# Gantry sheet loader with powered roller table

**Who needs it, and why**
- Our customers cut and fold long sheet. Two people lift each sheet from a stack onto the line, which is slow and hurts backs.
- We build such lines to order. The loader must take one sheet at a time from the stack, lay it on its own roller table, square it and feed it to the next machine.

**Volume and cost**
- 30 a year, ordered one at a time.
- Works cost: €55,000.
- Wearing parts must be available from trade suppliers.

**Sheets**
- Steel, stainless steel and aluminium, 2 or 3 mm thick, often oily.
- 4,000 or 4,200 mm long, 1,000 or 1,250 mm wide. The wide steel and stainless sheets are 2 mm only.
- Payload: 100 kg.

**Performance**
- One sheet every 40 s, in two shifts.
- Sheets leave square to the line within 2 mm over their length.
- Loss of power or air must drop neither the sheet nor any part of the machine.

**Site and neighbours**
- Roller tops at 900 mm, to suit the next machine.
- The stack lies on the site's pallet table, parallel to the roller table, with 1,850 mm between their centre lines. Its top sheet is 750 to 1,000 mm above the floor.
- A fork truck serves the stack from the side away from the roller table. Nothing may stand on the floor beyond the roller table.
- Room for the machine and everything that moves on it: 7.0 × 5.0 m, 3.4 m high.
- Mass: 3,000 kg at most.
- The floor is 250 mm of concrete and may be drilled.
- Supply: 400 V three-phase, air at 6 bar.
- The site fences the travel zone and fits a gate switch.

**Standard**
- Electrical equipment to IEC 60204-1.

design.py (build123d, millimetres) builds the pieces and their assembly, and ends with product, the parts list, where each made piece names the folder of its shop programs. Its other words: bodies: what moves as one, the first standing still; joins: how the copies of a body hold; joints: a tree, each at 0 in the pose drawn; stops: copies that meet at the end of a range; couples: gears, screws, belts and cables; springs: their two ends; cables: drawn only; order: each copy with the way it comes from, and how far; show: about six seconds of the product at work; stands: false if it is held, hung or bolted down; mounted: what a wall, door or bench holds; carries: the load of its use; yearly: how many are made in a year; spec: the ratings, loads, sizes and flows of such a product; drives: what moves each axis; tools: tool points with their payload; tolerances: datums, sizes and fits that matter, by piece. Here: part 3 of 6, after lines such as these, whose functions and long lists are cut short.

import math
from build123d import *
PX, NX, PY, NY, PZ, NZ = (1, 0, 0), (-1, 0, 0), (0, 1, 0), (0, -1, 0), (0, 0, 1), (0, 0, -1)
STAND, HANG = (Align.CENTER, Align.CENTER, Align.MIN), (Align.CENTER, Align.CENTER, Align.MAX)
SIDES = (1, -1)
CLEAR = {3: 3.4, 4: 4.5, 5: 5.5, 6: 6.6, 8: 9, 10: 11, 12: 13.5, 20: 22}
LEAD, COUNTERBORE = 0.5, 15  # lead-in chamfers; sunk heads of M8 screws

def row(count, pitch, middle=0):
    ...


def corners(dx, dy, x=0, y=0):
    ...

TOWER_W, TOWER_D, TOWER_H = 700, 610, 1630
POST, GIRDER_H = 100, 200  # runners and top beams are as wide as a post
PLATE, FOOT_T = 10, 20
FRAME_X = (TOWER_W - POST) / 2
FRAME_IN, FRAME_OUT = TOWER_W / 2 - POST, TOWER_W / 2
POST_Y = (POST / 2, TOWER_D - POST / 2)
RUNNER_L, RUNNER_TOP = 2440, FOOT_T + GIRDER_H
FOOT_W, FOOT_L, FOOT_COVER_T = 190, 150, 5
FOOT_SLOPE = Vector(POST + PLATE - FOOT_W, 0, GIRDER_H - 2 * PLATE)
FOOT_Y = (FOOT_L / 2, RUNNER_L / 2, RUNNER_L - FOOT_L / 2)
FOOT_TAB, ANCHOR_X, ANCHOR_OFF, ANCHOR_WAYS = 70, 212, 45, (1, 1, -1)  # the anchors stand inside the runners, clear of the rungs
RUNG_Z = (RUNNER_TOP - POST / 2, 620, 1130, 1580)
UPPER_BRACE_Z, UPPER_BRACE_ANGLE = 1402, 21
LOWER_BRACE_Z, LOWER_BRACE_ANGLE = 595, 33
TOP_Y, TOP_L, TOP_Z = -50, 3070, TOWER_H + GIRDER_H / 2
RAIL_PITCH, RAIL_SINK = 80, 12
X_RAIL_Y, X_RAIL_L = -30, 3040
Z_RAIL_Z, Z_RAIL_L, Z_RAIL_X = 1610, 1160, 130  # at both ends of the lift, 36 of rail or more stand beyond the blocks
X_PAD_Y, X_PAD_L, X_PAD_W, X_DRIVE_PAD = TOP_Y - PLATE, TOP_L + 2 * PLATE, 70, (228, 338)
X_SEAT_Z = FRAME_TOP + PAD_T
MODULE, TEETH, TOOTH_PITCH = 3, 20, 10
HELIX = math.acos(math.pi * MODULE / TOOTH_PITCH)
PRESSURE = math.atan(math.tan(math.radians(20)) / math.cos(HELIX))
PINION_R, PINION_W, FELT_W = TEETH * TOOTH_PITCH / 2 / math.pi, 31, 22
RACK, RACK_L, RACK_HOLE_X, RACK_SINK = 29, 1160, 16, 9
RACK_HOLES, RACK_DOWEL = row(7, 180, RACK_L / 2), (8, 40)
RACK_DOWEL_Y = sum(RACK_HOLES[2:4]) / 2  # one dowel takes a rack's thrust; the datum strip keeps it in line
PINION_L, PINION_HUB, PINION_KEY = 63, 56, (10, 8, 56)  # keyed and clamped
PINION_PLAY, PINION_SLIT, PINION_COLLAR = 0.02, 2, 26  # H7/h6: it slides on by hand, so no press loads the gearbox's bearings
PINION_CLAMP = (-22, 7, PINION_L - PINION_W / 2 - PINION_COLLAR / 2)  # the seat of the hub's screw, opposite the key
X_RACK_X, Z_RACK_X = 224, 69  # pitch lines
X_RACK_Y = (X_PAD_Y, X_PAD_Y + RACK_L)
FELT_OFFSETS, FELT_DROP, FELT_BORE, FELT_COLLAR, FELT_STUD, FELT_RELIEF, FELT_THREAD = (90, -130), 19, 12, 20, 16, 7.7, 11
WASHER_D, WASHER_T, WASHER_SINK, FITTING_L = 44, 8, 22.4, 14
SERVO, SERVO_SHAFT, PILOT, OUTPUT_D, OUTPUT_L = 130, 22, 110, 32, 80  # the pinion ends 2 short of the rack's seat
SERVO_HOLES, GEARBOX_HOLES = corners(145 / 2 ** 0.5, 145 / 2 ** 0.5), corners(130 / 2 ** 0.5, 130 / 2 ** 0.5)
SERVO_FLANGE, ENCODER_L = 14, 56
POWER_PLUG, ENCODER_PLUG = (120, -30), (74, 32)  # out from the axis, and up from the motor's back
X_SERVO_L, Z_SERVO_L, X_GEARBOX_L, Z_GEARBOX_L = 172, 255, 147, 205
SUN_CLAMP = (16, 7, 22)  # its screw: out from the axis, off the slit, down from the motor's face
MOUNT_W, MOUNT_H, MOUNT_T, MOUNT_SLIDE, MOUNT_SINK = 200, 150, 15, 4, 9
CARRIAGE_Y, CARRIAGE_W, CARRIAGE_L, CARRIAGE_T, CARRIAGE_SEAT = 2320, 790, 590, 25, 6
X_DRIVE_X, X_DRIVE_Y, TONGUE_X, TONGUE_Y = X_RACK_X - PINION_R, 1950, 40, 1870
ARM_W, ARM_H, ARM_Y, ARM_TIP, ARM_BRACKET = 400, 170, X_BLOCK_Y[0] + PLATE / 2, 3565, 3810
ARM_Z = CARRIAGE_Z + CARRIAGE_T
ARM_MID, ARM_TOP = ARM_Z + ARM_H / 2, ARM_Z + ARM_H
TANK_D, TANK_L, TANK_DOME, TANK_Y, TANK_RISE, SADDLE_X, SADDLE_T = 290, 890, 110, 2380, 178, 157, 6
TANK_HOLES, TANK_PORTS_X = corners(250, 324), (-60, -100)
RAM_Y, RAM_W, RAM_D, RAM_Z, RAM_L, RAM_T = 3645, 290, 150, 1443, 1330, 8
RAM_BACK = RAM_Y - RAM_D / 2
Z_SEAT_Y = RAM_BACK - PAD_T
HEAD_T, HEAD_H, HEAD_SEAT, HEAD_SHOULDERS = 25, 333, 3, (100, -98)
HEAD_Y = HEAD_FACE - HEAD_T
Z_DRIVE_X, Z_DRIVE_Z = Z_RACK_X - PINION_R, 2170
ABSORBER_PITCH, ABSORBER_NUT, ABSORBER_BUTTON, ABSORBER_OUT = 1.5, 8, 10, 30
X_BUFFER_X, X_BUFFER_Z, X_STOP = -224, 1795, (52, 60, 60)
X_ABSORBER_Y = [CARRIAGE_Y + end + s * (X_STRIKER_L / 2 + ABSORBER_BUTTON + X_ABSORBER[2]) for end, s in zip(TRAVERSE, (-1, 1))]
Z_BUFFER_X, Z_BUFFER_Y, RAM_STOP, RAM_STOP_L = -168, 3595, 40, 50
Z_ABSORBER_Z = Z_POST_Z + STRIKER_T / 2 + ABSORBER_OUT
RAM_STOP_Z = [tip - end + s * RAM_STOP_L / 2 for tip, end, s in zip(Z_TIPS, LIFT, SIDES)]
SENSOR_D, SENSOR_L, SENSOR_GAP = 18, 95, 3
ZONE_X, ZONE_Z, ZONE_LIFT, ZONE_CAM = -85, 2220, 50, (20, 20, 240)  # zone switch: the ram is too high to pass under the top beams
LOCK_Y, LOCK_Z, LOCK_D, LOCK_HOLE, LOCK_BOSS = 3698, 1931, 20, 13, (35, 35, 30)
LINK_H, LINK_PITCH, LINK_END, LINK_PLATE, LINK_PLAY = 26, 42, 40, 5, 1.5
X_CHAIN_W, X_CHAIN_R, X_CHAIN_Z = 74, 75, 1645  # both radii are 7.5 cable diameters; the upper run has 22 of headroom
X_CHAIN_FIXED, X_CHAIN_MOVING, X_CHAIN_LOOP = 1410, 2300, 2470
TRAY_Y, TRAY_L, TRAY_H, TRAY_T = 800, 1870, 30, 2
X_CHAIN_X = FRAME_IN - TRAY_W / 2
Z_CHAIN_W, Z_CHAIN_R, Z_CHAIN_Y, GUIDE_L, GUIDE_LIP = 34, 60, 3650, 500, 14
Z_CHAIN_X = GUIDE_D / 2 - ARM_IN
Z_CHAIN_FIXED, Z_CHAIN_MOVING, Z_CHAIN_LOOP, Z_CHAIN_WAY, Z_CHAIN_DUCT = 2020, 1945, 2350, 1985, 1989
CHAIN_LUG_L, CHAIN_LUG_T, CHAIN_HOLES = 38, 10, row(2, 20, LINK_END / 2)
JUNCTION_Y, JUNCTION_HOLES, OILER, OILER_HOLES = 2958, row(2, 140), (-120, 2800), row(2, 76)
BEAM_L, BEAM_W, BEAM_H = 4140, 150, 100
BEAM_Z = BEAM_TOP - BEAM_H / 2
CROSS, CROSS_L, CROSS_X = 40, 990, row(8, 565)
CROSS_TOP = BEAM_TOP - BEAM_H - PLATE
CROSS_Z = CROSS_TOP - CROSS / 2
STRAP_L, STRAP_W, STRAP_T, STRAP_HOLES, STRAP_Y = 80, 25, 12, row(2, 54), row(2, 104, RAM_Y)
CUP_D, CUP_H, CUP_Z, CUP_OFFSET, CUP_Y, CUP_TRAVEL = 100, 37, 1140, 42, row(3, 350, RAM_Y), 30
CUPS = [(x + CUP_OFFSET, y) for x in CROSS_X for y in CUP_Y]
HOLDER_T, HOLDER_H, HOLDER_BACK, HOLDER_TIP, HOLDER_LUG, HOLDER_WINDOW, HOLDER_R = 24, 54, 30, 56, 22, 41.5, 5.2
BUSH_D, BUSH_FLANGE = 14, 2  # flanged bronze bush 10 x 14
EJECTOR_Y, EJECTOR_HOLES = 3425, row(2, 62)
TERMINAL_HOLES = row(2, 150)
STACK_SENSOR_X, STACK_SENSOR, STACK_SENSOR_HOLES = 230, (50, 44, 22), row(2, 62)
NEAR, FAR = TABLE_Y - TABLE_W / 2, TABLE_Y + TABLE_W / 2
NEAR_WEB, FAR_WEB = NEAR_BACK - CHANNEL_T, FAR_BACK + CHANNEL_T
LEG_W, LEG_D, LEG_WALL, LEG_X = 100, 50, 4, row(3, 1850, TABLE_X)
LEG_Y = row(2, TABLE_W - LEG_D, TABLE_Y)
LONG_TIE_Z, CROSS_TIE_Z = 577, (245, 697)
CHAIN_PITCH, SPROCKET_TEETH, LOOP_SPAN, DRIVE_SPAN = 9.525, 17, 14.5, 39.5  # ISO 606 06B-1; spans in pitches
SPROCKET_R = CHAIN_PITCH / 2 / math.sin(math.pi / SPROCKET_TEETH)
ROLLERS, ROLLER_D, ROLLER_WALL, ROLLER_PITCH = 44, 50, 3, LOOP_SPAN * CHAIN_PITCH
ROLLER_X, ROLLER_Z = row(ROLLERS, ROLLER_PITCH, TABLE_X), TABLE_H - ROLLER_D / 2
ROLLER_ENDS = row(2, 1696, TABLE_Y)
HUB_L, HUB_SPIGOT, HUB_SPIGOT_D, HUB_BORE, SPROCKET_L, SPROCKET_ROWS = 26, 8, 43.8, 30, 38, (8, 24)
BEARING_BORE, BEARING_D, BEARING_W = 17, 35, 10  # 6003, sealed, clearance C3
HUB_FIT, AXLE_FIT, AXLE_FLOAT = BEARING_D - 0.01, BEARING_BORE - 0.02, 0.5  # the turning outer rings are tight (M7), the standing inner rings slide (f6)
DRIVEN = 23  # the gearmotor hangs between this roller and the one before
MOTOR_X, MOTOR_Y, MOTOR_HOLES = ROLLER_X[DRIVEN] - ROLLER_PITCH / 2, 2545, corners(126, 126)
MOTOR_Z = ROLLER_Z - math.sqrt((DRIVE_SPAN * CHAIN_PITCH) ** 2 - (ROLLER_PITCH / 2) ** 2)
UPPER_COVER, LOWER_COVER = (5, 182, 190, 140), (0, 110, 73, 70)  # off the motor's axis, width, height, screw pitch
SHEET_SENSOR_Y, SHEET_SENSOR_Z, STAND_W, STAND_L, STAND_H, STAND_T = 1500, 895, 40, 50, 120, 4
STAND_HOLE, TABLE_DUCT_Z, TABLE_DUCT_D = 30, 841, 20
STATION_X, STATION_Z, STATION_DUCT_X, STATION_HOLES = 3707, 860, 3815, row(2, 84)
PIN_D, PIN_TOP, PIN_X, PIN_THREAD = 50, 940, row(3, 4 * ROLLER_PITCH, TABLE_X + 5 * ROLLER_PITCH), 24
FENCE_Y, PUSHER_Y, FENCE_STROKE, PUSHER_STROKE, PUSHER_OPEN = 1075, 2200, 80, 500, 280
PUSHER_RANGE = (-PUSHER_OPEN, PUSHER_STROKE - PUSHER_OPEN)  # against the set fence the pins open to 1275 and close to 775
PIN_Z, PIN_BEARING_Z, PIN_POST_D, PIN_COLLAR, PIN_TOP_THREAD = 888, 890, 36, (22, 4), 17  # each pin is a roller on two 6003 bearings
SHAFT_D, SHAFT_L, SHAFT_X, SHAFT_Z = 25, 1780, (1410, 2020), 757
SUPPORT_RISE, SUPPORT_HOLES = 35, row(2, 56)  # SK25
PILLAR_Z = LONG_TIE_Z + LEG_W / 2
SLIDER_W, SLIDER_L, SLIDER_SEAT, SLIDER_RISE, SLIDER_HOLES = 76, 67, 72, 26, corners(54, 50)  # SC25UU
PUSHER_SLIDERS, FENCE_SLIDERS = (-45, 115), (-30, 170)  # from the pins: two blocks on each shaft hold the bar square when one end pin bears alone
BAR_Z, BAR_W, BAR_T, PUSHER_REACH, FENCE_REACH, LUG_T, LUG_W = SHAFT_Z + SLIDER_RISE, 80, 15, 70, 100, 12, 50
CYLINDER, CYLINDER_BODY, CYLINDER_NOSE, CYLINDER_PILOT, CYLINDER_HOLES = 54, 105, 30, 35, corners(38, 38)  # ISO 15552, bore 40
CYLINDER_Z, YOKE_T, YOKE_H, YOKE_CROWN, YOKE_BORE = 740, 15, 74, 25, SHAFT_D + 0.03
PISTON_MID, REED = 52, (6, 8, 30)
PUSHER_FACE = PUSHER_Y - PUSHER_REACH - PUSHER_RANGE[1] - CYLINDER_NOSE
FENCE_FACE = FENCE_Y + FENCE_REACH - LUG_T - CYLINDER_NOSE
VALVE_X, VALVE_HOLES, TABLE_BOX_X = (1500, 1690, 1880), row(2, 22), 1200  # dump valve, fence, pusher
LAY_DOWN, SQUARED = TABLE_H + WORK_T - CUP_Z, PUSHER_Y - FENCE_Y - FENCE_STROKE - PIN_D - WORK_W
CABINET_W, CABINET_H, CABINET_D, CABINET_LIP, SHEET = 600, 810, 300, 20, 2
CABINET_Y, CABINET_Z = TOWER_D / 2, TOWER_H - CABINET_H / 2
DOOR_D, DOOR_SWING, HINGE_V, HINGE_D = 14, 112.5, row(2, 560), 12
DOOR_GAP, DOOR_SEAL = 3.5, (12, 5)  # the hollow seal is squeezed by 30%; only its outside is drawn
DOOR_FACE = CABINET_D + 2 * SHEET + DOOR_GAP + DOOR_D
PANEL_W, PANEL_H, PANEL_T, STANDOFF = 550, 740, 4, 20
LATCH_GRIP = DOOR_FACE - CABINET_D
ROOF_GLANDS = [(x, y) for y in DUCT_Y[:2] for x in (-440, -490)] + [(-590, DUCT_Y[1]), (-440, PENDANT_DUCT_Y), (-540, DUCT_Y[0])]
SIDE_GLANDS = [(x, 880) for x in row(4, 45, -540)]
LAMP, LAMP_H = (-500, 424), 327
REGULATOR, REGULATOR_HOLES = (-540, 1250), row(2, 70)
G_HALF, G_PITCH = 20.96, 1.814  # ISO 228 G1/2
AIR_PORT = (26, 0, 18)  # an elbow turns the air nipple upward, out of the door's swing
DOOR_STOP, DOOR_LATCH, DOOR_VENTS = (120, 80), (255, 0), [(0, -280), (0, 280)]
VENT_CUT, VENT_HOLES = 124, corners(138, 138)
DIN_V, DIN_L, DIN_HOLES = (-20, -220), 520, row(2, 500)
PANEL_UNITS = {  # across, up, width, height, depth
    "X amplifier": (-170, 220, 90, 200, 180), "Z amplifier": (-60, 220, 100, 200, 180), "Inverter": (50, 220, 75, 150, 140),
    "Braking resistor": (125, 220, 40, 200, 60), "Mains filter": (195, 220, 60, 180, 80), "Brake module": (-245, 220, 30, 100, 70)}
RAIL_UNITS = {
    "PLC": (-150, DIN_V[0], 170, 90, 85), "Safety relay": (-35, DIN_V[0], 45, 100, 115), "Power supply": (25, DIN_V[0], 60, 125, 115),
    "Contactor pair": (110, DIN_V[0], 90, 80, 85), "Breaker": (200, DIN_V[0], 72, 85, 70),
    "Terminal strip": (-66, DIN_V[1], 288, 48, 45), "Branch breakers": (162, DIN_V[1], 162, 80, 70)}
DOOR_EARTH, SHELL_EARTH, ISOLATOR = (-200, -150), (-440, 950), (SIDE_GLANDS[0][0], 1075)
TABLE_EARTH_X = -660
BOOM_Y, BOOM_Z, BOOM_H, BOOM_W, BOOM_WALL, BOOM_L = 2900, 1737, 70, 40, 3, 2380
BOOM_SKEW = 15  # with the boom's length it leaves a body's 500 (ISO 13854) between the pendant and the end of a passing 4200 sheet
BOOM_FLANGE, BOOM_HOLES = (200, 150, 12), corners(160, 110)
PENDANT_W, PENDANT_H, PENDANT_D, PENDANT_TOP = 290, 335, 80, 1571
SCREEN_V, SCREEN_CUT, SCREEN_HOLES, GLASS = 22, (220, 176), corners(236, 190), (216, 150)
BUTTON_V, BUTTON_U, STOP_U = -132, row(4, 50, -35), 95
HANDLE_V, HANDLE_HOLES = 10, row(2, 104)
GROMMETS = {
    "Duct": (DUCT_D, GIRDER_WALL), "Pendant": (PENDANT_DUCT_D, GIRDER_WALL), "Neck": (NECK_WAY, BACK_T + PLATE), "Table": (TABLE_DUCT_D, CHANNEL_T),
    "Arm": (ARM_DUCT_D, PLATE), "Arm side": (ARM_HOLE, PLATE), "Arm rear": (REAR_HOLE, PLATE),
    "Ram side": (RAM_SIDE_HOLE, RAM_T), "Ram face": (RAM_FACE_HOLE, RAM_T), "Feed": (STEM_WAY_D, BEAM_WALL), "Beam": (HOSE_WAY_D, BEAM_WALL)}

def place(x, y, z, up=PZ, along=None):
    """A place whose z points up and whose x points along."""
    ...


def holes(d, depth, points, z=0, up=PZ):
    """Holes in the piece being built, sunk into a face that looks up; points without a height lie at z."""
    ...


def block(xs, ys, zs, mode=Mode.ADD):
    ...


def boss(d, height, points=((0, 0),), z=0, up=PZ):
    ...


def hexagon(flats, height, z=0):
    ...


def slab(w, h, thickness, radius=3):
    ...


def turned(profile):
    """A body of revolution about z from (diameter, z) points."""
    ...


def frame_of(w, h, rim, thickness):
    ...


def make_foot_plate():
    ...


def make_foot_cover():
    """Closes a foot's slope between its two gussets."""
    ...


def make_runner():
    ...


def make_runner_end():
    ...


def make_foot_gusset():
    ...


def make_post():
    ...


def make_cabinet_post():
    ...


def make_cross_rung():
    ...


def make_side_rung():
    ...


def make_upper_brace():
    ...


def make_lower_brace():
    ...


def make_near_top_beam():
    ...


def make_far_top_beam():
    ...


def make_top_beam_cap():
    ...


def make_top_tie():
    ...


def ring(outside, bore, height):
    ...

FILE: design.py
# ---- Guides and gearing, bought

def rail_bar(size, length, play=0):
    w, h, n = size[0] / 2 + play, size[1], size[2] / 2 + play
    half = [(w, -play), (w, 0.45 * h), (n, 0.58 * h), (n, 0.68 * h), (w, 0.8 * h), (w, 0.95 * h + play), (w - 0.05 * h, h + play)]
    with BuildPart() as bar:
        with BuildSketch(Plane.XZ):
            Polygon(*half, *[(-x, z) for x, z in half[::-1]], align=None)
        extrude(amount=length, dir=PY)
    return bar.part


def make_profile_rail(size, length, screws):
    with BuildPart() as rail:
        add(rail_bar(size, length))
        holes(CLEAR[8], size[1], [(0, y) for y in screws], size[1])
        holes(14, RAIL_SINK, [(0, y) for y in screws], size[1])
    return rail.part


def make_guide_block(rail, size):
    height, gap, width, waist, flange, length, steel, across, along, thread, deep = size
    with BuildPart() as runner:
        block(row(2, waist), row(2, steel), (gap, height))
        block(row(2, width), row(2, steel), (height - flange, height))
        block(row(2, waist - 2), row(2, length), (gap, height - 4))  # end caps with wipers
        with Locations((0, -length / 2)):
            add(rail_bar(rail, length, 0.05), mode=Mode.SUBTRACT)
        holes(thread, deep, corners(across, along), height)
    return runner.part


def make_rack():
    """Along y, its pitch line on x = 0 and its teeth toward -x; at half height the gaps lie on whole pitches."""
    slope, lean, root = math.tan(PRESSURE), RACK * math.tan(HELIX), 1.25 * MODULE
    mouth, floor = TOOTH_PITCH / 4 + MODULE * slope, TOOTH_PITCH / 4 - root * slope
    teeth = [(x, k * TOOTH_PITCH + y - lean / 2) for k in range(-2, RACK_L // TOOTH_PITCH + 3)
             for x, y in ((-MODULE, -mouth), (root, -floor), (root, floor), (-MODULE, mouth))]
    with BuildPart() as rack:
        with BuildSketch():
            Polygon((RACK - MODULE, teeth[0][1]), (RACK - MODULE, teeth[-1][1]), *teeth[::-1], align=None)
        extrude(amount=math.hypot(lean, RACK), dir=Vector(0, lean, RACK).normalized())
        block((-RACK, RACK), (0, RACK_L), (-1, RACK + 1), Mode.INTERSECT)
        holes(CLEAR[8], RACK, [(RACK_HOLE_X, y) for y in RACK_HOLES], RACK)
        holes(14, RACK_SINK, [(RACK_HOLE_X, y) for y in RACK_HOLES], RACK)
        holes(RACK_DOWEL[0], RACK, [(RACK_HOLE_X, RACK_DOWEL_Y)], RACK)  # reamed with the pad, once a mating gauge has set the joint
    return rack.part


def helical_wheel(width):
    """Centred on z = 0, where a tooth points along +x; 0.2 of backlash."""
    base, root, tip = PINION_R * math.cos(PRESSURE), PINION_R - 1.25 * MODULE, PINION_R + MODULE
    twist = width * math.tan(HELIX) / PINION_R

    def flank(tooth, side, radius):
        roll = math.acos(min(base / radius, 1))
        half = (TOOTH_PITCH / 4 - 0.1) / PINION_R + math.tan(PRESSURE) - PRESSURE - math.tan(roll) + roll
        angle = 2 * math.pi * tooth / TEETH + side * half - twist / 2
        return radius * math.cos(angle), radius * math.sin(angle)

    with BuildSketch(Plane.XY.offset(-width / 2)) as section:
        with BuildLine():
            for k in range(TEETH):
                for side in SIDES:
                    ThreePointArc(*[flank(k, side, r) for r in (base, PINION_R, tip)])
                Line(flank(k, -1, tip), flank(k, 1, tip))
                Polyline(flank(k, 1, base), flank(k, 1, root), flank(k + 1, -1, root), flank(k + 1, -1, base))
        make_face()
    return Solid.extrude_linear_with_rotation(section.sketch.face(), (0, 0, -width / 2), (0, 0, width), math.degrees(twist))


def make_pinion():
    """The key carries the torque; a screw draws the slit hub shut, which takes the play out of the fit."""
    with BuildPart() as pinion:
        add(helical_wheel(PINION_W))
        boss(PINION_HUB, PINION_L - PINION_W, z=PINION_W / 2)
        top, bore = PINION_L - PINION_W / 2, OUTPUT_D
        add(turned([(0, top - PINION_L), (bore, top - PINION_L), (bore, top - LEAD), (bore + 2 * LEAD, top), (0, top)]), mode=Mode.SUBTRACT)
        block((0, 19.3), row(2, PINION_KEY[0]), (top - PINION_L, top), Mode.SUBTRACT)  # DIN 6885 keyway
        rim, collar, (x, seat, z) = PINION_HUB / 2, top - PINION_COLLAR, PINION_CLAMP
        block((0, -PINION_HUB), row(2, PINION_SLIT), (collar, top), Mode.SUBTRACT)
        block((0, -PINION_HUB), row(2, 2 * PINION_HUB), (collar - PINION_SLIT, collar), Mode.SUBTRACT)
        for d, depth in ((6, PINION_HUB), (CLEAR[6], rim), (11, rim - seat)):
            holes(d, depth, [(x, rim, z)], up=PY)
    return pinion.part


def make_felt_pinion():
    with BuildPart() as pinion:
        add(helical_wheel(FELT_W))
        holes(FELT_BORE, FELT_W, [(0, 0)], FELT_W / 2)
    return pinion.part


def make_gearbox(length):
    """The planetary gearbox's housing and ring gear; its mounting face is z = 0 and the motor stands on top."""
    with BuildPart() as case:
        with BuildSketch(Plane.XY.offset(length - 63)):
            RectangleRounded(108, 108, 50)
        with BuildSketch(Plane.XY.offset(length - 22)):
            RectangleRounded(SERVO, SERVO, 12)
        loft()
        extrude(case.faces().sort_by(Axis.Z)[-1], amount=22)
        add(slab(120, 120, 12, 12))
        add(turned([(0, -10), (PILOT - 1, -10), (PILOT - 0.03, -9.5), (PILOT - 0.03, 0), (95, 0), (95, 30), (115, 30), (115, length - 66), (104, length - 66), (104, length - 60), (0, length - 60)]))
        add(turned([(0, -10), (40.2, -10), (40.2, -4), (68, -4), (68, 46), (84, 49), (98, 49), (98, length - 70), (56, length - 70), (56, length - 6), (PILOT + 0.03, length - 6), (PILOT + 0.03, length), (0, length)]), mode=Mode.SUBTRACT)
        holes(8, 12, GEARBOX_HOLES, up=NZ)
        holes(8, 18, SERVO_HOLES, length)
        holes(11, SERVO / 2, [(SUN_CLAMP[0], SERVO / 2, length - SUN_CLAMP[2])], up=PY)  # lets the key reach the clamp screw
    return case.part


def make_planet_carrier(length):
    seat = OUTPUT_D - PINION_PLAY
    with BuildPart() as carrier:
        add(turned([(0, 0.3 - OUTPUT_L), (seat - 2, 0.3 - OUTPUT_L), (seat, 1.3 - OUTPUT_L), (seat, PINION_L - OUTPUT_L), (39.9, PINION_L - OUTPUT_L), (39.9, 46.2), (48, 46.2), (48, 50), (90, 50), (90, 56), (0, 56)]))
        with Locations((0, 0, 56)):
            with PolarLocations(28, 3):
                Cylinder(20.5, length - 129, align=STAND)
        block((11, 17), row(2, PINION_KEY[0]), row(2, PINION_KEY[2], PINION_L / 2 - OUTPUT_L), Mode.SUBTRACT)
        holes(10, 22, [(0, 0)], 0.3 - OUTPUT_L, NZ)
    return carrier.part


def make_sun_shaft(length):
    """Sun gear and the slit hub that clamps the motor's shaft."""
    with BuildPart() as sun:
        add(turned([(0, 56.2), (14, 56.2), (14, length - 69), (55.8, length - 69), (55.8, length - 50), (44, length - 50), (44, length - 12), (0, length - 12)]))
        holes(SERVO_SHAFT, 46, [(0, 0)], length - 12)
        block((0, 30), (-1, 1), (length - 40, length), Mode.SUBTRACT)
        for d, depth in ((6, 44), (CLEAR[6], 22), (10.5, 22 - SUN_CLAMP[1])):
            holes(d, depth, [(SUN_CLAMP[0], 22, length - SUN_CLAMP[2])], up=PY)
    return sun.part


def make_servo(length):
    """The servo's housing: flange on z = 0, encoder cap on top, angled power and encoder plugs on the +x side."""
    with BuildPart() as case:
        add(slab(SERVO, SERVO, SERVO_FLANGE, 10))
        with BuildSketch():
            Rectangle(SERVO, SERVO)
            with GridLocations(SERVO, SERVO, 2, 2):
                RectangleRounded(48, 48, 10, mode=Mode.SUBTRACT)
        extrude(amount=length)
        add(turned([(0, -5), (PILOT, -5), (PILOT, 0), (90, 0), (90, length + ENCODER_L - 4), (82, length + ENCODER_L), (0, length + ENCODER_L)]))
        boss(34, POWER_PLUG[0] - 40, [(55, 0, length + POWER_PLUG[1])], up=PX)
        boss(28, ENCODER_PLUG[0] - 22, [(35, 0, length + ENCODER_PLUG[1])], up=PX)
        add(turned([(0, -5), (25.1, -5), (25.1, 4), (52, 4), (52, 19), (112, 19), (112, length - 19), (52, length - 19), (52, length - 4), (27, length - 4), (27, length + 2), (80, length + 2), (80, length + ENCODER_L - 6), (0, length + ENCODER_L - 6)]), mode=Mode.SUBTRACT)
        holes(CLEAR[8], SERVO_FLANGE, SERVO_HOLES, SERVO_FLANGE)
    return case.part


def make_servo_rotor(length, stack):
    return turned([(0, -55), (SERVO_SHAFT - 2, -55), (SERVO_SHAFT, -54), (SERVO_SHAFT, -6), (24.9, -6), (24.9, 19.1), (32, 19.1), (32, 32), (68, 32), (68, 32 + stack),
                   (32, 32 + stack), (32, length - 19.1), (24.9, length - 19.1), (24.9, length), (9, length), (9, length + 24), (0, length + 24)])


def chain_links(width, band, links):
    """Two side bands, notched where one link meets the next, and two cross bars on each link."""
    with BuildSketch(Plane.XY.offset(-width / 2), Plane.XY.offset(width / 2 - 4)) as sides:
        add(band)
        with Locations([link * Pos(14, s * LINK_H / 2) for link in links for s in SIDES]):
            Rectangle(2, 16, mode=Mode.SUBTRACT)
    extrude(sides.sketch, amount=4)
    with Locations([link * Pos(0, s * (LINK_H / 2 - 2)) for link in links for s in SIDES]):
        Box(12, 3, width - 4)


def make_chain_run(width, length, side, hole, offset=0):
    """A straight of an energy chain, from its bend along -x; the end link's plate lies on that side of y."""
    face = side * LINK_H / 2
    with BuildSketch() as band:
        Rectangle(length, LINK_H - 0.2, align=(Align.MAX, Align.CENTER))
    with BuildPart() as run:
        chain_links(width, band.sketch, [Pos(-x, 0) for x in range(LINK_PITCH // 2, length - LINK_END - 8, LINK_PITCH)])
        block((-length, LINK_END - length), (face, face - side * LINK_PLATE), row(2, width - 4))
        holes(hole, LINK_PLATE, [(x - length, face, offset) for x in CHAIN_HOLES], up=(0, side, 0))
    return run.part


def make_chain_bend(width, radius):
    with BuildSketch() as band:
        Circle(radius + LINK_H / 2 - 0.1)
        Circle(radius - LINK_H / 2 + 0.1, mode=Mode.SUBTRACT)
        Rectangle(2 * radius, 4 * radius, align=(Align.MAX, Align.CENTER), mode=Mode.SUBTRACT)
    with BuildPart() as bend:
        chain_links(width, band.sketch, [Rot(0, 0, a) * Pos(0, -radius) for a in row(5, 36, 90)])
    return bend.part


# ---- Air, vacuum and oil, bought

def make_tank():
    """A 50 litre air receiver along x, on two saddles that stand on z = 0."""
    r, barrel = TANK_D / 2, TANK_L - 2 * TANK_DOME
    with BuildPart() as tank:
        for s in SIDES:
            block((s * SADDLE_X, s * (SADDLE_X - SADDLE_T)), row(2, TANK_D - 4), (0, TANK_RISE))
            block((s * SADDLE_X, s * (SADDLE_X - 55)), row(2, TANK_D + 66), (0, SADDLE_T))
        boss(24, r + 20, [(x, 0, TANK_RISE) for x in TANK_PORTS_X], up=PY)  # inlet and outlet
        boss(26, r + 60, [(-250, 0, TANK_RISE)], up=PY)  # relief valve
        boss(20, r + 22, [(-260, 0, TANK_RISE)], up=NZ)  # drain cock
        boss(30, TANK_L / 2 - 1, [(0, y, TANK_RISE) for y in row(2, 90)], up=PX)  # plugged spare ports
        for wall, mode in ((0, Mode.ADD), (3, Mode.SUBTRACT)):
            with BuildSketch(Plane.XY.offset(TANK_RISE)):
                Rectangle(barrel, TANK_D - 2 * wall)
                with GridLocations(barrel, 1, 2, 1):
                    Ellipse(TANK_DOME - wall, r - wall)
                Rectangle(2 * TANK_L, TANK_D, align=(Align.CENTER, Align.MIN), mode=Mode.SUBTRACT)
            revolve(axis=Axis((0, 0, TANK_RISE), PX), mode=mode)
        holes(10, 40, [(x, r + 20, TANK_RISE) for x in TANK_PORTS_X], up=PY)
        holes(16, 3, [(TANK_L / 2 - 1, y, TANK_RISE) for y in row(2, 90)], up=PX)
        holes(CLEAR[10], SADDLE_T, TANK_HOLES, SADDLE_T)
    return tank.part


def make_cup():
    """A bellows cup of one and a half folds; its lip is on z = 0 and its top plate is tapped M10 x 1."""
    return turned([(CUP_D, 0), (CUP_D, 2), (70, 13), (CUP_D - 4, 21), (CUP_D - 4, 24), (66, 32), (30, 33), (30, CUP_H), (10, CUP_H), (10, CUP_H - 12),
                   (62, CUP_H - 12), (82, 22), (60, 13), (CUP_D - 8, 0)])


def make_stem_bush():
    return turned([(10, -BUSH_FLANGE), (18, -BUSH_FLANGE), (18, 0), (BUSH_D + 0.04, 0), (BUSH_D + 0.04, HOLDER_LUG), (10, HOLDER_LUG)])


def make_hose_elbow(rise):
    with BuildPart() as elbow:
        hexagon(8, 4)
        boss(5, 4, up=NZ)
        boss(9, rise, z=4)
        boss(12, 27, [(-6, 0, rise)], up=PX)
        holes(6, 23, [(21, 0, rise)], up=PX)
        holes(2.5, rise + 4, [(0, 0)], rise)
    return elbow.part


def eared_box(w, h, depth, screws, size=5):
    """A unit's case on a 4 mm foot whose ears reach along x."""
    with BuildPart() as case:
        add(slab(w, h, depth))
        add(slab(2 * screws[1] + 12, min(h, 24), 4))
        holes(CLEAR[size], 4, [(u, 0) for u in screws], 4)
    return case.part


def make_ejector():
    return eared_box(50, 26, 44, EJECTOR_HOLES, 3)


def make_stack_sensor():
    # Looks down from the suction beam and measures the height of the stack
    return eared_box(*STACK_SENSOR, STACK_SENSOR_HOLES, 4)


def make_valve_terminal():
    with BuildPart() as terminal:
        block((-100, 100), (-40, 26), (0, 4))
        block((-100, 100), (-26, 26), (0, 42))
        with Locations([(x, 0, 42) for x in row(8, 20)]):
            Box(18, 46, 14, align=STAND)  # one valve for each cross arm
        holes(CLEAR[4], 4, [(u, -34) for u in TERMINAL_HOLES], 4)
    return terminal.part


def make_solenoid_valve(coils):
    with BuildPart() as valve:
        block((-38, 48), (-17.5, 17.5), (0, 22))
        for y in row(coils, 17):
            block((48, 72), row(2, 15, y), (0, 22))
        block((72, 88), (-16, 42), (0, 22))  # one plug for the coils
        holes(4.3, 22, [(u, -13) for u in VALVE_HOLES], 22)
    return valve.part


def make_regulator():
    with BuildPart() as unit:
        add(eared_box(54, 50, 58, REGULATOR_HOLES))
        boss(44, 115, [(0, 0, 32)], up=NY)  # filter bowl
        boss(36, 75, [(0, 0, 32)], up=PY)  # knob
        boss(40, 76)  # gauge
        holes(G_HALF, 14, [(27, 0, 32)], up=PX)  # inlet
    return unit.part


def make_air_elbow():
    with BuildPart() as elbow:
        block((-14, AIR_PORT[0]), (-14, 14), (0, 32))
        boss(G_HALF, 10, up=NZ)
        holes(14, 36, [(0, 0)], -10, NZ)
        holes(12, AIR_PORT[0], [AIR_PORT], up=PX)
        holes(G_HALF, 14, [AIR_PORT], up=PX)
    return elbow.part


def make_air_plug():
    """Takes the quick coupling of the shop's air line."""
    with BuildPart() as plug:
        hexagon(24, 7)
        add(turned([(0, -10), (G_HALF, -10), (G_HALF, 0), (12, 0), (12, 15), (9.5, 16), (9.5, 19), (12, 20), (12, 22), (10, 23), (10, 27), (0, 27)]))
        holes(7.2, 37, [(0, 0)], 27)
    return plug.part


def make_oil_fitting():
    return turned([(2.5, -5), (5, -5), (5, 0), (8, 0), (8, FITTING_L), (4, FITTING_L), (4, 2), (2.5, 2)])


def make_lubricator():
    with BuildPart() as unit:
        add(eared_box(60, 60, 34, OILER_HOLES))
        add(turned([(0, 34), (56, 34), (56, 104), (40, 114), (0, 114)]))
    return unit.part


def make_cylinder(stroke):
    """The front mounting face is z = 0; the ports look toward +x."""
    length = CYLINDER_BODY + stroke
    with BuildPart() as body:
        with Locations((0, 0, -33), (0, 0, -length)):
            add(slab(CYLINDER, CYLINDER, 33, 5))
        with Locations((0, 0, -length)):
            add(slab(CYLINDER - 5, CYLINDER - 5, length, 10))
        boss(CYLINDER_PILOT, length + 25, z=-length - 4)
        holes(40, length - 66, [(0, 0)], -33)
        holes(16.1, 60, [(0, 0)], 21)
        holes(6, 16, CYLINDER_HOLES)
        holes(6, 16, CYLINDER_HOLES, -length, NZ)
        boss(16, 16, [(CYLINDER / 2, 0, z) for z in (-16, 16 - length)], up=PX)  # flow controls
    return body.part


def make_reed_switch():
    """Sits on the cylinder's barrel and senses the piston's magnet."""
    with BuildPart() as switch:
        block((0, REED[0]), row(2, REED[1]), row(2, REED[2]))
    return switch.part

def make_piston_rod(stroke):
    """Drawn right out."""
    end = CYLINDER_NOSE + stroke
    return turned([(0, -72), (39.9, -72), (39.9, -33), (16, -33), (16, end), (12, end), (12, end + 23), (10, end + 24), (0, end + 24)])


# ---- Table drive and slides, bought

def sprocket_rows():
    """Two rows of teeth, each with a gap toward +y."""
    with BuildSketch(*[Plane.XY.offset(z - 2.6) for z in SPROCKET_ROWS]) as teeth:
        Circle(SPROCKET_R + 1.5)
        with PolarLocations(SPROCKET_R + 1.5, SPROCKET_TEETH, 90):
            SlotCenterToCenter(3, 6.5, mode=Mode.SUBTRACT)
        Circle(19, mode=Mode.SUBTRACT)
    extrude(teeth.sketch, amount=5.2)


def make_roller_sprocket():
    seat, end = HUB_FIT, SPROCKET_L + HUB_SPIGOT
    with BuildPart() as head:
        add(turned([(seat + 2 * LEAD, 0), (41, 0), (41, SPROCKET_L - 5), (ROLLER_D, SPROCKET_L - 5), (ROLLER_D, SPROCKET_L), (HUB_SPIGOT_D, SPROCKET_L),
                    (HUB_SPIGOT_D, end), (HUB_BORE, end), (HUB_BORE, BEARING_W), (seat, BEARING_W), (seat, LEAD)]))
        sprocket_rows()
    return head.part


def make_motor_sprocket():
    with BuildPart() as wheel:
        add(ring(41, 20.02, 48))
        sprocket_rows()
        block((0, 12.8), (-3, 3), (0, 48), Mode.SUBTRACT)
        holes(6, 12, [(0, 20.5, 40)], up=PY)
    return wheel.part


def make_roller_chain(span, phase=0):
    """A loop round sprockets at the origin and span pitches along x; a roller lies phase pitches past the first one's top."""
    centres, half = span * CHAIN_PITCH, span + SPROCKET_TEETH / 2
    steps = [k + phase for k in range(round(half))]
    pins = [Vector(s * CHAIN_PITCH, SPROCKET_R) if s < span else Vector(centres, 0) + Vector(0, SPROCKET_R).rotate(Axis.Z, (span - s) * 360 / SPROCKET_TEETH) for s in steps]
    with BuildPart() as chain:
        with BuildSketch(Plane.XY.offset(2.9), Plane.XY.offset(-5.5)):
            with Locations((centres / 2, 0)):
                SlotCenterToCenter(centres, 2 * SPROCKET_R + 8.2)
                SlotCenterToCenter(centres, 2 * SPROCKET_R - 8.2, mode=Mode.SUBTRACT)
        extrude(amount=2.6)
        with Locations(pins + [Vector(centres, 0) - p for p in pins]):
            Cylinder(6.35 / 2, 5.8)
    return chain.part


def make_gearmotor():
    """Flange on z = 0, shaft toward -z, terminal box toward +x."""
    with BuildPart() as motor:
        add(turned([(0, 0), (140, 0), (140, 105), (158, 112), (158, 128), (140, 128), (140, 320), (158, 320), (158, 400), (126, 425), (0, 425)]))
        add(slab(150, 150, 12, 8))
        with Locations((0, 0, 128)):
            with PolarLocations(72, 20):
                Box(12, 4, 192, align=STAND)  # fins
        with Locations(place(60, 0, 235, PX)):
            add(slab(96, 100, 66, 8))
        holes(20.1, 60, [(0, 0)], up=NZ)
        holes(100, 30, [(0, 0)], 15, NZ)
        holes(CLEAR[8], 12, MOTOR_HOLES, 12)
    return motor.part


def make_gearmotor_shaft():
    with BuildPart() as shaft:
        add(turned([(0, -70), (18, -70), (20, -69), (20, 15.1), (98, 15.1), (98, 44.9), (20, 44.9), (20, 59), (0, 59)]))
        block((6.5, 11), (-3, 3), row(2, 32, -48), Mode.SUBTRACT)
    return shaft.part


def make_shaft_support():
    with BuildPart() as support:
        block((-35, 35), (-12, 12), (0, 12))
        block((-19, 19), (-12, 12), (0, 60))
        holes(SHAFT_D, 24, [(0, 12, SUPPORT_RISE)], up=PY)
        block((-1, 1), (-12, 12), (SUPPORT_RISE, 60), Mode.SUBTRACT)
        holes(6, 38, [(19, 0, 54)], up=PX)
        holes(CLEAR[6], 19, [(-19, 0, 54)], up=NX)
        holes(CLEAR[6], 12, [(x, 0) for x in SUPPORT_HOLES], 12)
    return support.part


def make_ball_bush():
    with BuildPart() as slider:
        block(row(2, SLIDER_W), row(2, SLIDER_L), (0, -42))
        block((-20, 20), row(2, SLIDER_L), (0, -51.5))
        holes(SHAFT_D + 0.04, SLIDER_L, [(0, SLIDER_L / 2, -SLIDER_RISE)], up=PY)
        holes(8, 18, SLIDER_HOLES)
    return slider.part


# ---- Electrics and fittings, bought

def make_sensor():
    """Its sensing face is z = 0."""
    return turned([(0, 0), (SENSOR_D, 0), (SENSOR_D, SENSOR_L - 10), (12, SENSOR_L - 10), (12, SENSOR_L), (0, SENSOR_L)])


def make_service_lock():
    # An index plunger. For service its pin springs 12 into the ram; it is drawn parked, as one piece
    with BuildPart() as lock:
        add(turned([(0, -51), (12, -51), (12, -50), (LOCK_D, -50), (LOCK_D, 0), (16, 0), (16, 24), (33, 28), (33, 38), (24, 42), (0, 42)]))
        hexagon(24, 10)
    return lock.part


def make_junction_box():
    return eared_box(120, 80, 45, JUNCTION_HOLES, 4)


def make_gland():
    with BuildPart() as gland:
        add(turned([(0, -10), (20, -10), (20, 0), (22, 0), (22, 21), (16, 26), (0, 26)]))
        hexagon(24, 6)
        holes(13, 36, [(0, 0)], 26)
    return gland.part


def make_grommet(name):
    """Its front lip seats on z = 0."""
    hole, wall = GROMMETS[name]
    return turned([(hole - 4, 2), (hole + 6, 2), (hole + 6, 0), (hole, 0), (hole, -wall), (hole + 2, -wall), (hole - 2, -wall - 2), (hole - 4, -wall - 2)])


def make_lamp_pole():
    return turned([(10, -10), (20, -10), (20, 0), (44, 0), (44, 8), (18, 16), (18, LAMP_H - 110), (32, LAMP_H - 105), (32, LAMP_H - 90), (10, LAMP_H - 90)])


def make_lamp_lens():
    return turned([(0, 0), (32, 0), (32, 85), (24, 90), (0, 90)])


def make_panel_unit(w, h, depth):
    """A drive, filter or resistor on a foot with an ear above and below, and a terminal row on its front."""
    with BuildPart() as unit:
        block(row(2, w), row(2, h + 32), (0, 4))
        block(row(2, w), row(2, h), (0, depth))
        with Locations([(x, 0, 8) for x in row(int(w // 10) - 1, 10)]):
            Box(5, h, depth / 4, align=STAND, mode=Mode.SUBTRACT)  # air ways of the heat sink
        block(row(2, w - 12), (6 - h / 2, 26 - h / 2), (depth, depth + 10))
        holes(CLEAR[4], 4, [(0, y) for y in row(2, h + 16)], 4)
    return unit.part


def make_din_rail():  # EN 60715, 35 x 7.5
    with BuildPart() as rail:
        block(row(2, DIN_L), (-13.5, 13.5), (0, 7.5))
        block(row(2, DIN_L), (-17.5, 17.5), (6.5, 7.5))
        block(row(2, DIN_L), (-12.5, 12.5), (1, 7.5), Mode.SUBTRACT)
        holes(CLEAR[4], 1, [(u, 0) for u in DIN_HOLES], 1)
    return rail.part


def make_rail_unit(w, h, depth):
    """A unit whose sprung foot clips on an EN 60715 rail, with terminal shoulders above and below."""
    with BuildPart() as unit:
        block(row(2, w), row(2, h), (4, 0.7 * depth))
        block(row(2, w), row(2, 0.55 * h), (4, depth))
        block(row(2, w), (-16.9, 16.9), (4, 7.5), Mode.SUBTRACT)
        block(row(2, w), (-17.5, 17.5), (6.5, 7.5), Mode.SUBTRACT)
        for s in SIDES:  # slits free the two catches
            block(row(2, w), (s * 16.5, s * 17.5), (7.5, 22), Mode.SUBTRACT)
            block(row(2, w), (s * 18.7, s * 20), (4, 22), Mode.SUBTRACT)
        chamfer([e for e in unit.edges().group_by(Axis.Z)[0] if abs(abs(e.center().Y) - 16.9) < 0.01], 1)
    return unit.part


def make_button_body(d, collar, rise):
    """A panel switch's collar on z = 0, with its threaded neck and contacts behind."""
    with BuildPart() as body:
        boss(collar, rise)
        boss(d, 14, up=NZ)
        block(row(2, 0.65 * d), row(2, 0.65 * d), (0, -2 * d))
    return body.part


def make_stop_head():
    return turned([(0, 0), (20, 0), (20, 9), (40, 12), (40, 22), (30, 28), (0, 28)])


def make_stop_station():
    with BuildPart() as station:
        add(eared_box(68, 60, 53, STATION_HOLES))
        boss(29.5, 64)
    return station.part


def make_isolator():
    with BuildPart() as switch:
        add(make_button_body(22, 44, 16))
        add(slab(64, 64, 6))
        block((-6, 6), (-24, 24), (6, 34))
    return switch.part


def make_vent(depth):
    """A louvred filter; the deep one has a fan behind it."""
    with BuildPart() as vent:
        add(slab(150, 150, 10, 5))
        block(row(2, VENT_CUT - 1), row(2, VENT_CUT - 1), (0, -depth))
        holes(116, depth + 4, [(0, 0)], 4)
        with Locations([(0, y, 4) for y in row(8, 14)]):
            Box(116, 8, 6, align=STAND, mode=Mode.SUBTRACT)
        if depth > 20:
            boss(44, 30, z=-depth)
            with Locations((0, 0, -depth)):
                with PolarLocations(38, 4):
                    Box(44, 6, 4, align=STAND)
        holes(4, 8, VENT_HOLES, up=NZ)
    return vent.part


def hinge_half(barrel, flag, height):
    with BuildPart() as half:
        block((HINGE_D / 2 - 2, HINGE_D / 2), (0, flag), (0, height))
        add(turned(barrel))
    return half.part


def make_hinge_pin():
    return hinge_half([(0, -30), (6, -30), (HINGE_D - 0.4, -24), (HINGE_D - 0.4, 0), (7, 0), (7, 19), (5, 20), (0, 20)], 25, -22)


def make_hinge_socket():
    return hinge_half([(7.1, 0), (HINGE_D - 0.4, 0), (HINGE_D - 0.4, 24), (6, 30), (0, 30), (0, 21), (7.1, 21)], -21, 22)


def make_door_seal():
    return frame_of(CABINET_W - 8, CABINET_H - 8, *DOOR_SEAL)


def make_latch_body():
    return turned([(12.1, -20), (22, -20), (22, 0), (28, 0), (26, 4), (12.1, 4)])


def make_latch_spindle():
    with BuildPart() as spindle:
        add(turned([(0, -LATCH_GRIP), (16, -LATCH_GRIP), (16, -20.1), (12, -20.1), (12, 4.1), (18, 4.1), (18, 7), (0, 7)]))
        block((-4, 4), (-4, 4), (-LATCH_GRIP, -LATCH_GRIP - 2.8))
        block((-4, 4), (-4, 4), (7, 16))  # square 8: only a cabinet key opens the door (IEC 60204-1)
        holes(6, 14, [(0, 0)], -LATCH_GRIP - 2.8, NZ)
    return spindle.part


def make_latch_cam():
    with BuildPart() as cam:
        with BuildSketch(Plane.YZ.offset(-9)):
            Polygon((-9, -3), (9, -3), (9, -2.3), (4.5, 0), (-4.5, 0), (-9, -2.3), align=None)  # its ramps draw the door onto the seal
        extrude(amount=45)
        block((-4, 4), (-4, 4), (0, -3), Mode.SUBTRACT)
    return cam.part


def make_touch_panel():
    with BuildPart() as panel:
        add(slab(250, 205, 8, 5))
        block(row(2, SCREEN_CUT[0] - 1), row(2, SCREEN_CUT[1] - 1), (0, -30))
        block(row(2, GLASS[0] + 3), row(2, GLASS[1] + 3), (6, 8), Mode.SUBTRACT)
        holes(4, 7, SCREEN_HOLES, up=NZ)
    return panel.part


def make_touch_glass():
    return slab(*GLASS, 1, 0.5)


def make_touch_gasket():
    with BuildPart() as gasket:
        add(make_touch_glass())
        add(slab(GLASS[0] - 12, GLASS[1] - 12, 1), mode=Mode.SUBTRACT)
    return gasket.part


def make_handle():
    with BuildPart() as handle:
        with BuildSketch(Plane.XZ):
            RectangleRounded(2 * HANDLE_HOLES[1] + 14, 80, 16)
            RectangleRounded(2 * HANDLE_HOLES[1] - 14, 56, 6, mode=Mode.SUBTRACT)
            Rectangle(200, 50, align=(Align.CENTER, Align.MAX), mode=Mode.SUBTRACT)
        extrude(amount=9, both=True)
        holes(5, 12, [(u, 0) for u in HANDLE_HOLES], up=NZ)
    return handle.part


# ---- Places

def lengthwise(x, y, z):
    return place(x, y, z, PZ, PY)


def upright(side, x, y, z):
    """An upright 10 mm plate, centred on y, its x pointing outward on that side."""
    return place(side * x, y + side * PLATE / 2, z, (0, -side, 0), (side, 0, 0))


def on(frames, points, z=0, up=PZ):
    """Every point of a pattern in every one of some frames."""
    return [frame * place(u, v, z, up) for frame in frames for u, v in points]


def meshed(drive, v, z):
    """A helical wheel v along a drive's rack and z along its axis, turned into mesh."""
    above_middle = z + ARM_Z - X_SEAT_Z - RACK / 2
    return drive * Location((0, v, z), math.degrees(above_middle * math.tan(HELIX) / PINION_R))


WORLD, CENTRE = [Location()], [(0, 0)]
ANCHORS = [(s * ANCHOR_X, y + way * ANCHOR_OFF) for s in SIDES for y, way in zip(FOOT_Y, ANCHOR_WAYS)]
FOOT_COVER = place(*(Vector(FRAME_IN + FOOT_W, 0, FOOT_T + PLATE) + FOOT_SLOPE / 2), tuple(FOOT_SLOPE.cross(Vector(PY))), tuple(FOOT_SLOPE))
X_RAILS = [Pos(s * FRAME_X, X_RAIL_Y, X_SEAT_Z) for s in SIDES]
DATUMS = [Pos(FRAME_X, X_PAD_Y + X_PAD_L / 2, X_SEAT_Z), place(Z_RAIL_X, Z_SEAT_Y, Z_RAIL_Z + Z_RAIL_L / 2, NY)]
Z_RAILS = [place(s * Z_RAIL_X, Z_SEAT_Y, Z_RAIL_Z, NY) for s in SIDES]
RACKS = [Pos(X_RACK_X, y, X_SEAT_Z) for y in X_RACK_Y] + [place(Z_RACK_X, Z_SEAT_Y, Z_RAIL_Z, NY)]
DRIVES = [Pos(X_DRIVE_X, X_DRIVE_Y, ARM_Z), place(Z_DRIVE_X, HEAD_Y, Z_DRIVE_Z, NY)]
GEARBOXES = [d * Pos(0, 0, MOUNT_T) for d in DRIVES]
PINIONS = [meshed(d, 0, MOUNT_T + PINION_W / 2 - OUTPUT_L) for d in DRIVES]
CARRIERS = [p * Pos(0, 0, OUTPUT_L - PINION_W / 2) for p in PINIONS]
SERVOS = [GEARBOXES[0] * Location((0, 0, X_GEARBOX_L), 90), GEARBOXES[1] * Location((0, 0, Z_GEARBOX_L), 180)]
SERVO_BACKS = [s * Pos(0, 0, length) for s, length in zip(SERVOS, (X_SERVO_L, Z_SERVO_L))]
FELT_SEATS = list(zip(FELT_OFFSETS, (-CARRIAGE_T, -HEAD_T)))
FELT_AXLES = [d * place(0, v, z, NZ) for d, (v, z) in zip(DRIVES, FELT_SEATS)]
FELTS = [meshed(d, v, z - FELT_DROP - FELT_W / 2) for d, (v, z) in zip(DRIVES, FELT_SEATS)]
X_STOP_Y = [y - s * (ABSORBER_OUT + X_STOP[1] / 2) for y, s in zip(X_ABSORBER_Y, SIDES)]
X_ABSORBERS = [place(X_BUFFER_X, y, X_BUFFER_Z, up) for y, up in zip(X_ABSORBER_Y, (PY, NY))]
Z_ABSORBERS = [Pos(Z_BUFFER_X, Z_BUFFER_Y, Z_ABSORBER_Z)]
ZONE_FACE = RAM_BACK - ZONE_CAM[1] - SENSOR_GAP
TRAY_Z = X_CHAIN_Z - LINK_H / 2 - TRAY_T
CHAIN_LUG = place(-RAM_W / 2, Z_CHAIN_Y + LINK_H / 2, Z_CHAIN_MOVING + LINK_END / 2, PY, NX)
X_BEND = place(X_CHAIN_X, X_CHAIN_LOOP, X_CHAIN_Z + X_CHAIN_R, PX)
Z_BEND = place(Z_CHAIN_X, Z_CHAIN_Y + Z_CHAIN_R, Z_CHAIN_LOOP, NX, PZ)
RAM_STOPS = [place(-RAM_W / 2, Z_BUFFER_Y, z, NX) for z in RAM_STOP_Z]
JUNCTIONS = [place(-ARM_W / 2, JUNCTION_Y, ARM_MID, NX), place(TABLE_BOX_X, NEAR + LEG_D, LONG_TIE_Z, PY)]
STRAPS = [(x, y) for x in CROSS_X for y in STRAP_Y]
HOLDERS = [place(x - CUP_OFFSET, y, CROSS_Z, NY) for x, y in CUPS]
EJECTORS = [lengthwise(x, EJECTOR_Y, CROSS_TOP) for x in CROSS_X]
TERMINAL = place(0, RAM_Y + BEAM_W / 2, BEAM_Z, PY, NX)
STACK_EYE = TERMINAL * Pos(-STACK_SENSOR_X, 0)
RANKS = [(1, k - DRIVEN) if k >= DRIVEN else (-1, DRIVEN - 1 - k) for k in range(ROLLERS)]  # each roller's side of the gearmotor, and count from it
CHAIN_Y = [ROLLER_ENDS[1] - SPROCKET_ROWS[(j + (s > 0)) % 2] for s, j in RANKS]
BEARINGS = [place(x, y, ROLLER_Z, up) for y, up in zip(ROLLER_ENDS, (PY, NY)) for x in ROLLER_X]
GEARMOTOR = place(MOTOR_X, MOTOR_Y, MOTOR_Z, NY)
MOTOR_SPROCKET = place(MOTOR_X, ROLLER_ENDS[1], MOTOR_Z, NY, NX)
DRIVE_COVERS = [place(MOTOR_X + size[0], FAR - LEG_D, LONG_TIE_Z + s * LEG_W / 2, (0, 0, s), PY) for size, s in zip((UPPER_COVER, LOWER_COVER), SIDES)]
STATION = place(STATION_X, FAR_WEB, STATION_Z, PY)
PILLARS = [Pos(x, y, PILLAR_Z) for y in LEG_Y for x in SHAFT_X]
SLIDERS = [Pos(x, y + v, BAR_Z) for y, sliders in ((PUSHER_Y, PUSHER_SLIDERS), (FENCE_Y, FENCE_SLIDERS)) for v in sliders for x in SHAFT_X]
PINS = [(x, y) for y in (PUSHER_Y, FENCE_Y) for x in PIN_X]
PIN_BEARINGS = on(WORLD, PINS, PIN_BEARING_Z + BEARING_W) + on(WORLD, PINS, PIN_BEARING_Z)
CYLINDERS = [place(PIN_X[1], y, CYLINDER_Z, PY, NX) for y in (PUSHER_FACE, FENCE_FACE)]
YOKES = [place(PIN_X[1], y, CYLINDER_Z, NY) for y in (PUSHER_FACE + YOKE_T, FENCE_FACE - CYLINDER_BODY - FENCE_STROKE)]
LUGS = [c * Pos(0, 0, CYLINDER_NOSE + out) for c, out in zip(CYLINDERS, (PUSHER_RANGE[1], 0))]
REEDS = [c * Pos((CYLINDER - 5) / 2, 0, -PISTON_MID - drawn_in)  # pusher open, and at the sheet's width; fence set, and open
         for c, spots in zip(CYLINDERS, ((0, PUSHER_OPEN + SQUARED), (0, FENCE_STROKE))) for drawn_in in spots]
VALVES = [place(x, NEAR + LEG_D, LONG_TIE_Z, PY, NX) for x in VALVE_X]
STAND_TOP = CROSS_TIE_Z[1] + LEG_D / 2 + STAND_H
CABINET = place(-FRAME_OUT, CABINET_Y, CABINET_Z, NX, NY)
PANEL_FACE = SHEET + STANDOFF + PANEL_T
PANEL, DOOR = CABINET * Pos(0, 0, PANEL_FACE), CABINET * Pos(0, 0, DOOR_FACE)
HINGES = [CABINET * place(-(CABINET_W + HINGE_D) / 2, v, CABINET_D - HINGE_D / 2, PY) for v in HINGE_V]
GLANDS = [Pos(x, y, TOWER_H) for x, y in ROOF_GLANDS] + [place(x, CABINET_Y + CABINET_W / 2, z, PY) for x, z in SIDE_GLANDS[::-1]]
SWITCH = place(ISOLATOR[0], CABINET_Y + CABINET_W / 2, ISOLATOR[1], PY)
EARTHS = [place(SHELL_EARTH[0], CABINET_Y + CABINET_W / 2, SHELL_EARTH[1], PY), DOOR * Pos(*DOOR_EARTH)]
BONDS = [place(-FRAME_X, TOWER_D, SHELL_EARTH[1], PY), place(TABLE_EARTH_X, NEAR_WEB, TABLE_DUCT_Z, NY)]
AIR_UNIT = place(REGULATOR[0], CABINET_Y + CABINET_W / 2, REGULATOR[1], PY, NX)
AIR_INLET = AIR_UNIT * place(27, 0, 32, PX)
BOOM_SEAT = place(FRAME_OUT, BOOM_Y, BOOM_Z, PX)
BOOM = Location((FRAME_OUT + BOOM_FLANGE[2], BOOM_Y, BOOM_Z), -BOOM_SKEW) * Rot(90, 0, 0)
ELBOW = BOOM * Pos(BOOM_L, -BOOM_H / 2)
DROP = ELBOW * Location((BOOM_H / 2, 0, 0), -90)
PENDANT_X, PENDANT_Y = DROP.position.X, DROP.position.Y
PENDANT = place(PENDANT_X + PENDANT_D / 2, PENDANT_Y, PENDANT_TOP - PENDANT_H / 2, PX)
STOP_BUTTONS = [PENDANT * Pos(STOP_U, BUTTON_V), DOOR * Pos(*DOOR_STOP)]
VENTS = [DOOR * Pos(*p) for p in DOOR_VENTS]


def each(piece, places):
    return [spot * piece for spot in places]


def across(xs, v=0):
    return [(u, v) for u in xs]


def panel_unit(name):
    return PANEL * Pos(*PANEL_UNITS[name][:2]) * make_panel_unit(*PANEL_UNITS[name][2:])


def rail_unit(name):
    return PANEL * Pos(*RAIL_UNITS[name][:2]) * make_rail_unit(*RAIL_UNITS[name][2:])


if __name__ == "__main__":
    assembly = Compound(children=[
        *each(make_foot_plate(), [place(s * FRAME_IN, y, FOOT_T / 2, (0, 0, s * way), (s, 0, 0)) for s in SIDES for y, way in zip(FOOT_Y, ANCHOR_WAYS)]),  # Foot plate
        *each(make_runner(), [lengthwise(s * FRAME_X, PLATE, FOOT_T + GIRDER_H / 2) for s in SIDES]),  # Runner
        *each(make_runner_end(), [upright(s, FRAME_IN, y, FOOT_T) for y in (PLATE / 2, RUNNER_L - PLATE / 2) for s in SIDES]),  # Runner end
        *each(make_foot_gusset(), [upright(s, FRAME_OUT, y, FOOT_T) for s in SIDES for y in [y for f in FOOT_Y for y in row(2, FOOT_L - PLATE, f)][1:-1]]),  # Foot gusset
        *each(make_foot_cover(), [Location((0, y, 0), turn) * FOOT_COVER for turn in (0, 180) for y in FOOT_Y]),  # Foot cover
        *each(make_post(), [place(FRAME_X, y, RUNNER_TOP, PX, PZ) for y in POST_Y]),  # Post
        *each(make_cabinet_post(), [place(-FRAME_X, y, RUNNER_TOP, PX, PZ) for y in POST_Y]),  # Cabinet post
        *each(make_cross_rung(), [Pos(-FRAME_IN, y, z) for y in POST_Y for z in RUNG_Z] + [Pos(-FRAME_IN, RUNNER_L - POST / 2, RUNG_Z[0])]),  # Cross rung
        *each(make_side_rung(), [lengthwise(s * FRAME_X, POST, z) for s in SIDES for z in RUNG_Z[1:]]),  # Side rung
        *each(make_lower_brace(), [lengthwise(s * FRAME_X, TOWER_D, LOWER_BRACE_Z) * Rot(0, LOWER_BRACE_ANGLE, 0) for s in SIDES]),  # Lower brace
        *each(make_upper_brace(), [lengthwise(s * FRAME_X, TOWER_D, UPPER_BRACE_Z) * Rot(0, -UPPER_BRACE_ANGLE, 0) for s in SIDES]),  # Upper brace
        lengthwise(FRAME_X, TOP_Y, TOP_Z) * make_near_top_beam(),  # Near top beam-1
        lengthwise(-FRAME_X, TOP_Y, TOP_Z) * make_far_top_beam(),  # Far top beam-1
        *each(make_top_beam_cap(), [place(s * FRAME_X, y, TOP_Z, up) for y, up in ((TOP_Y, NY), (TOP_Y + TOP_L, PY)) for s in SIDES]),  # Top beam cap
        Pos(-FRAME_IN, POST_Y[0], TOP_Z) * make_top_tie(),  # Top tie-1
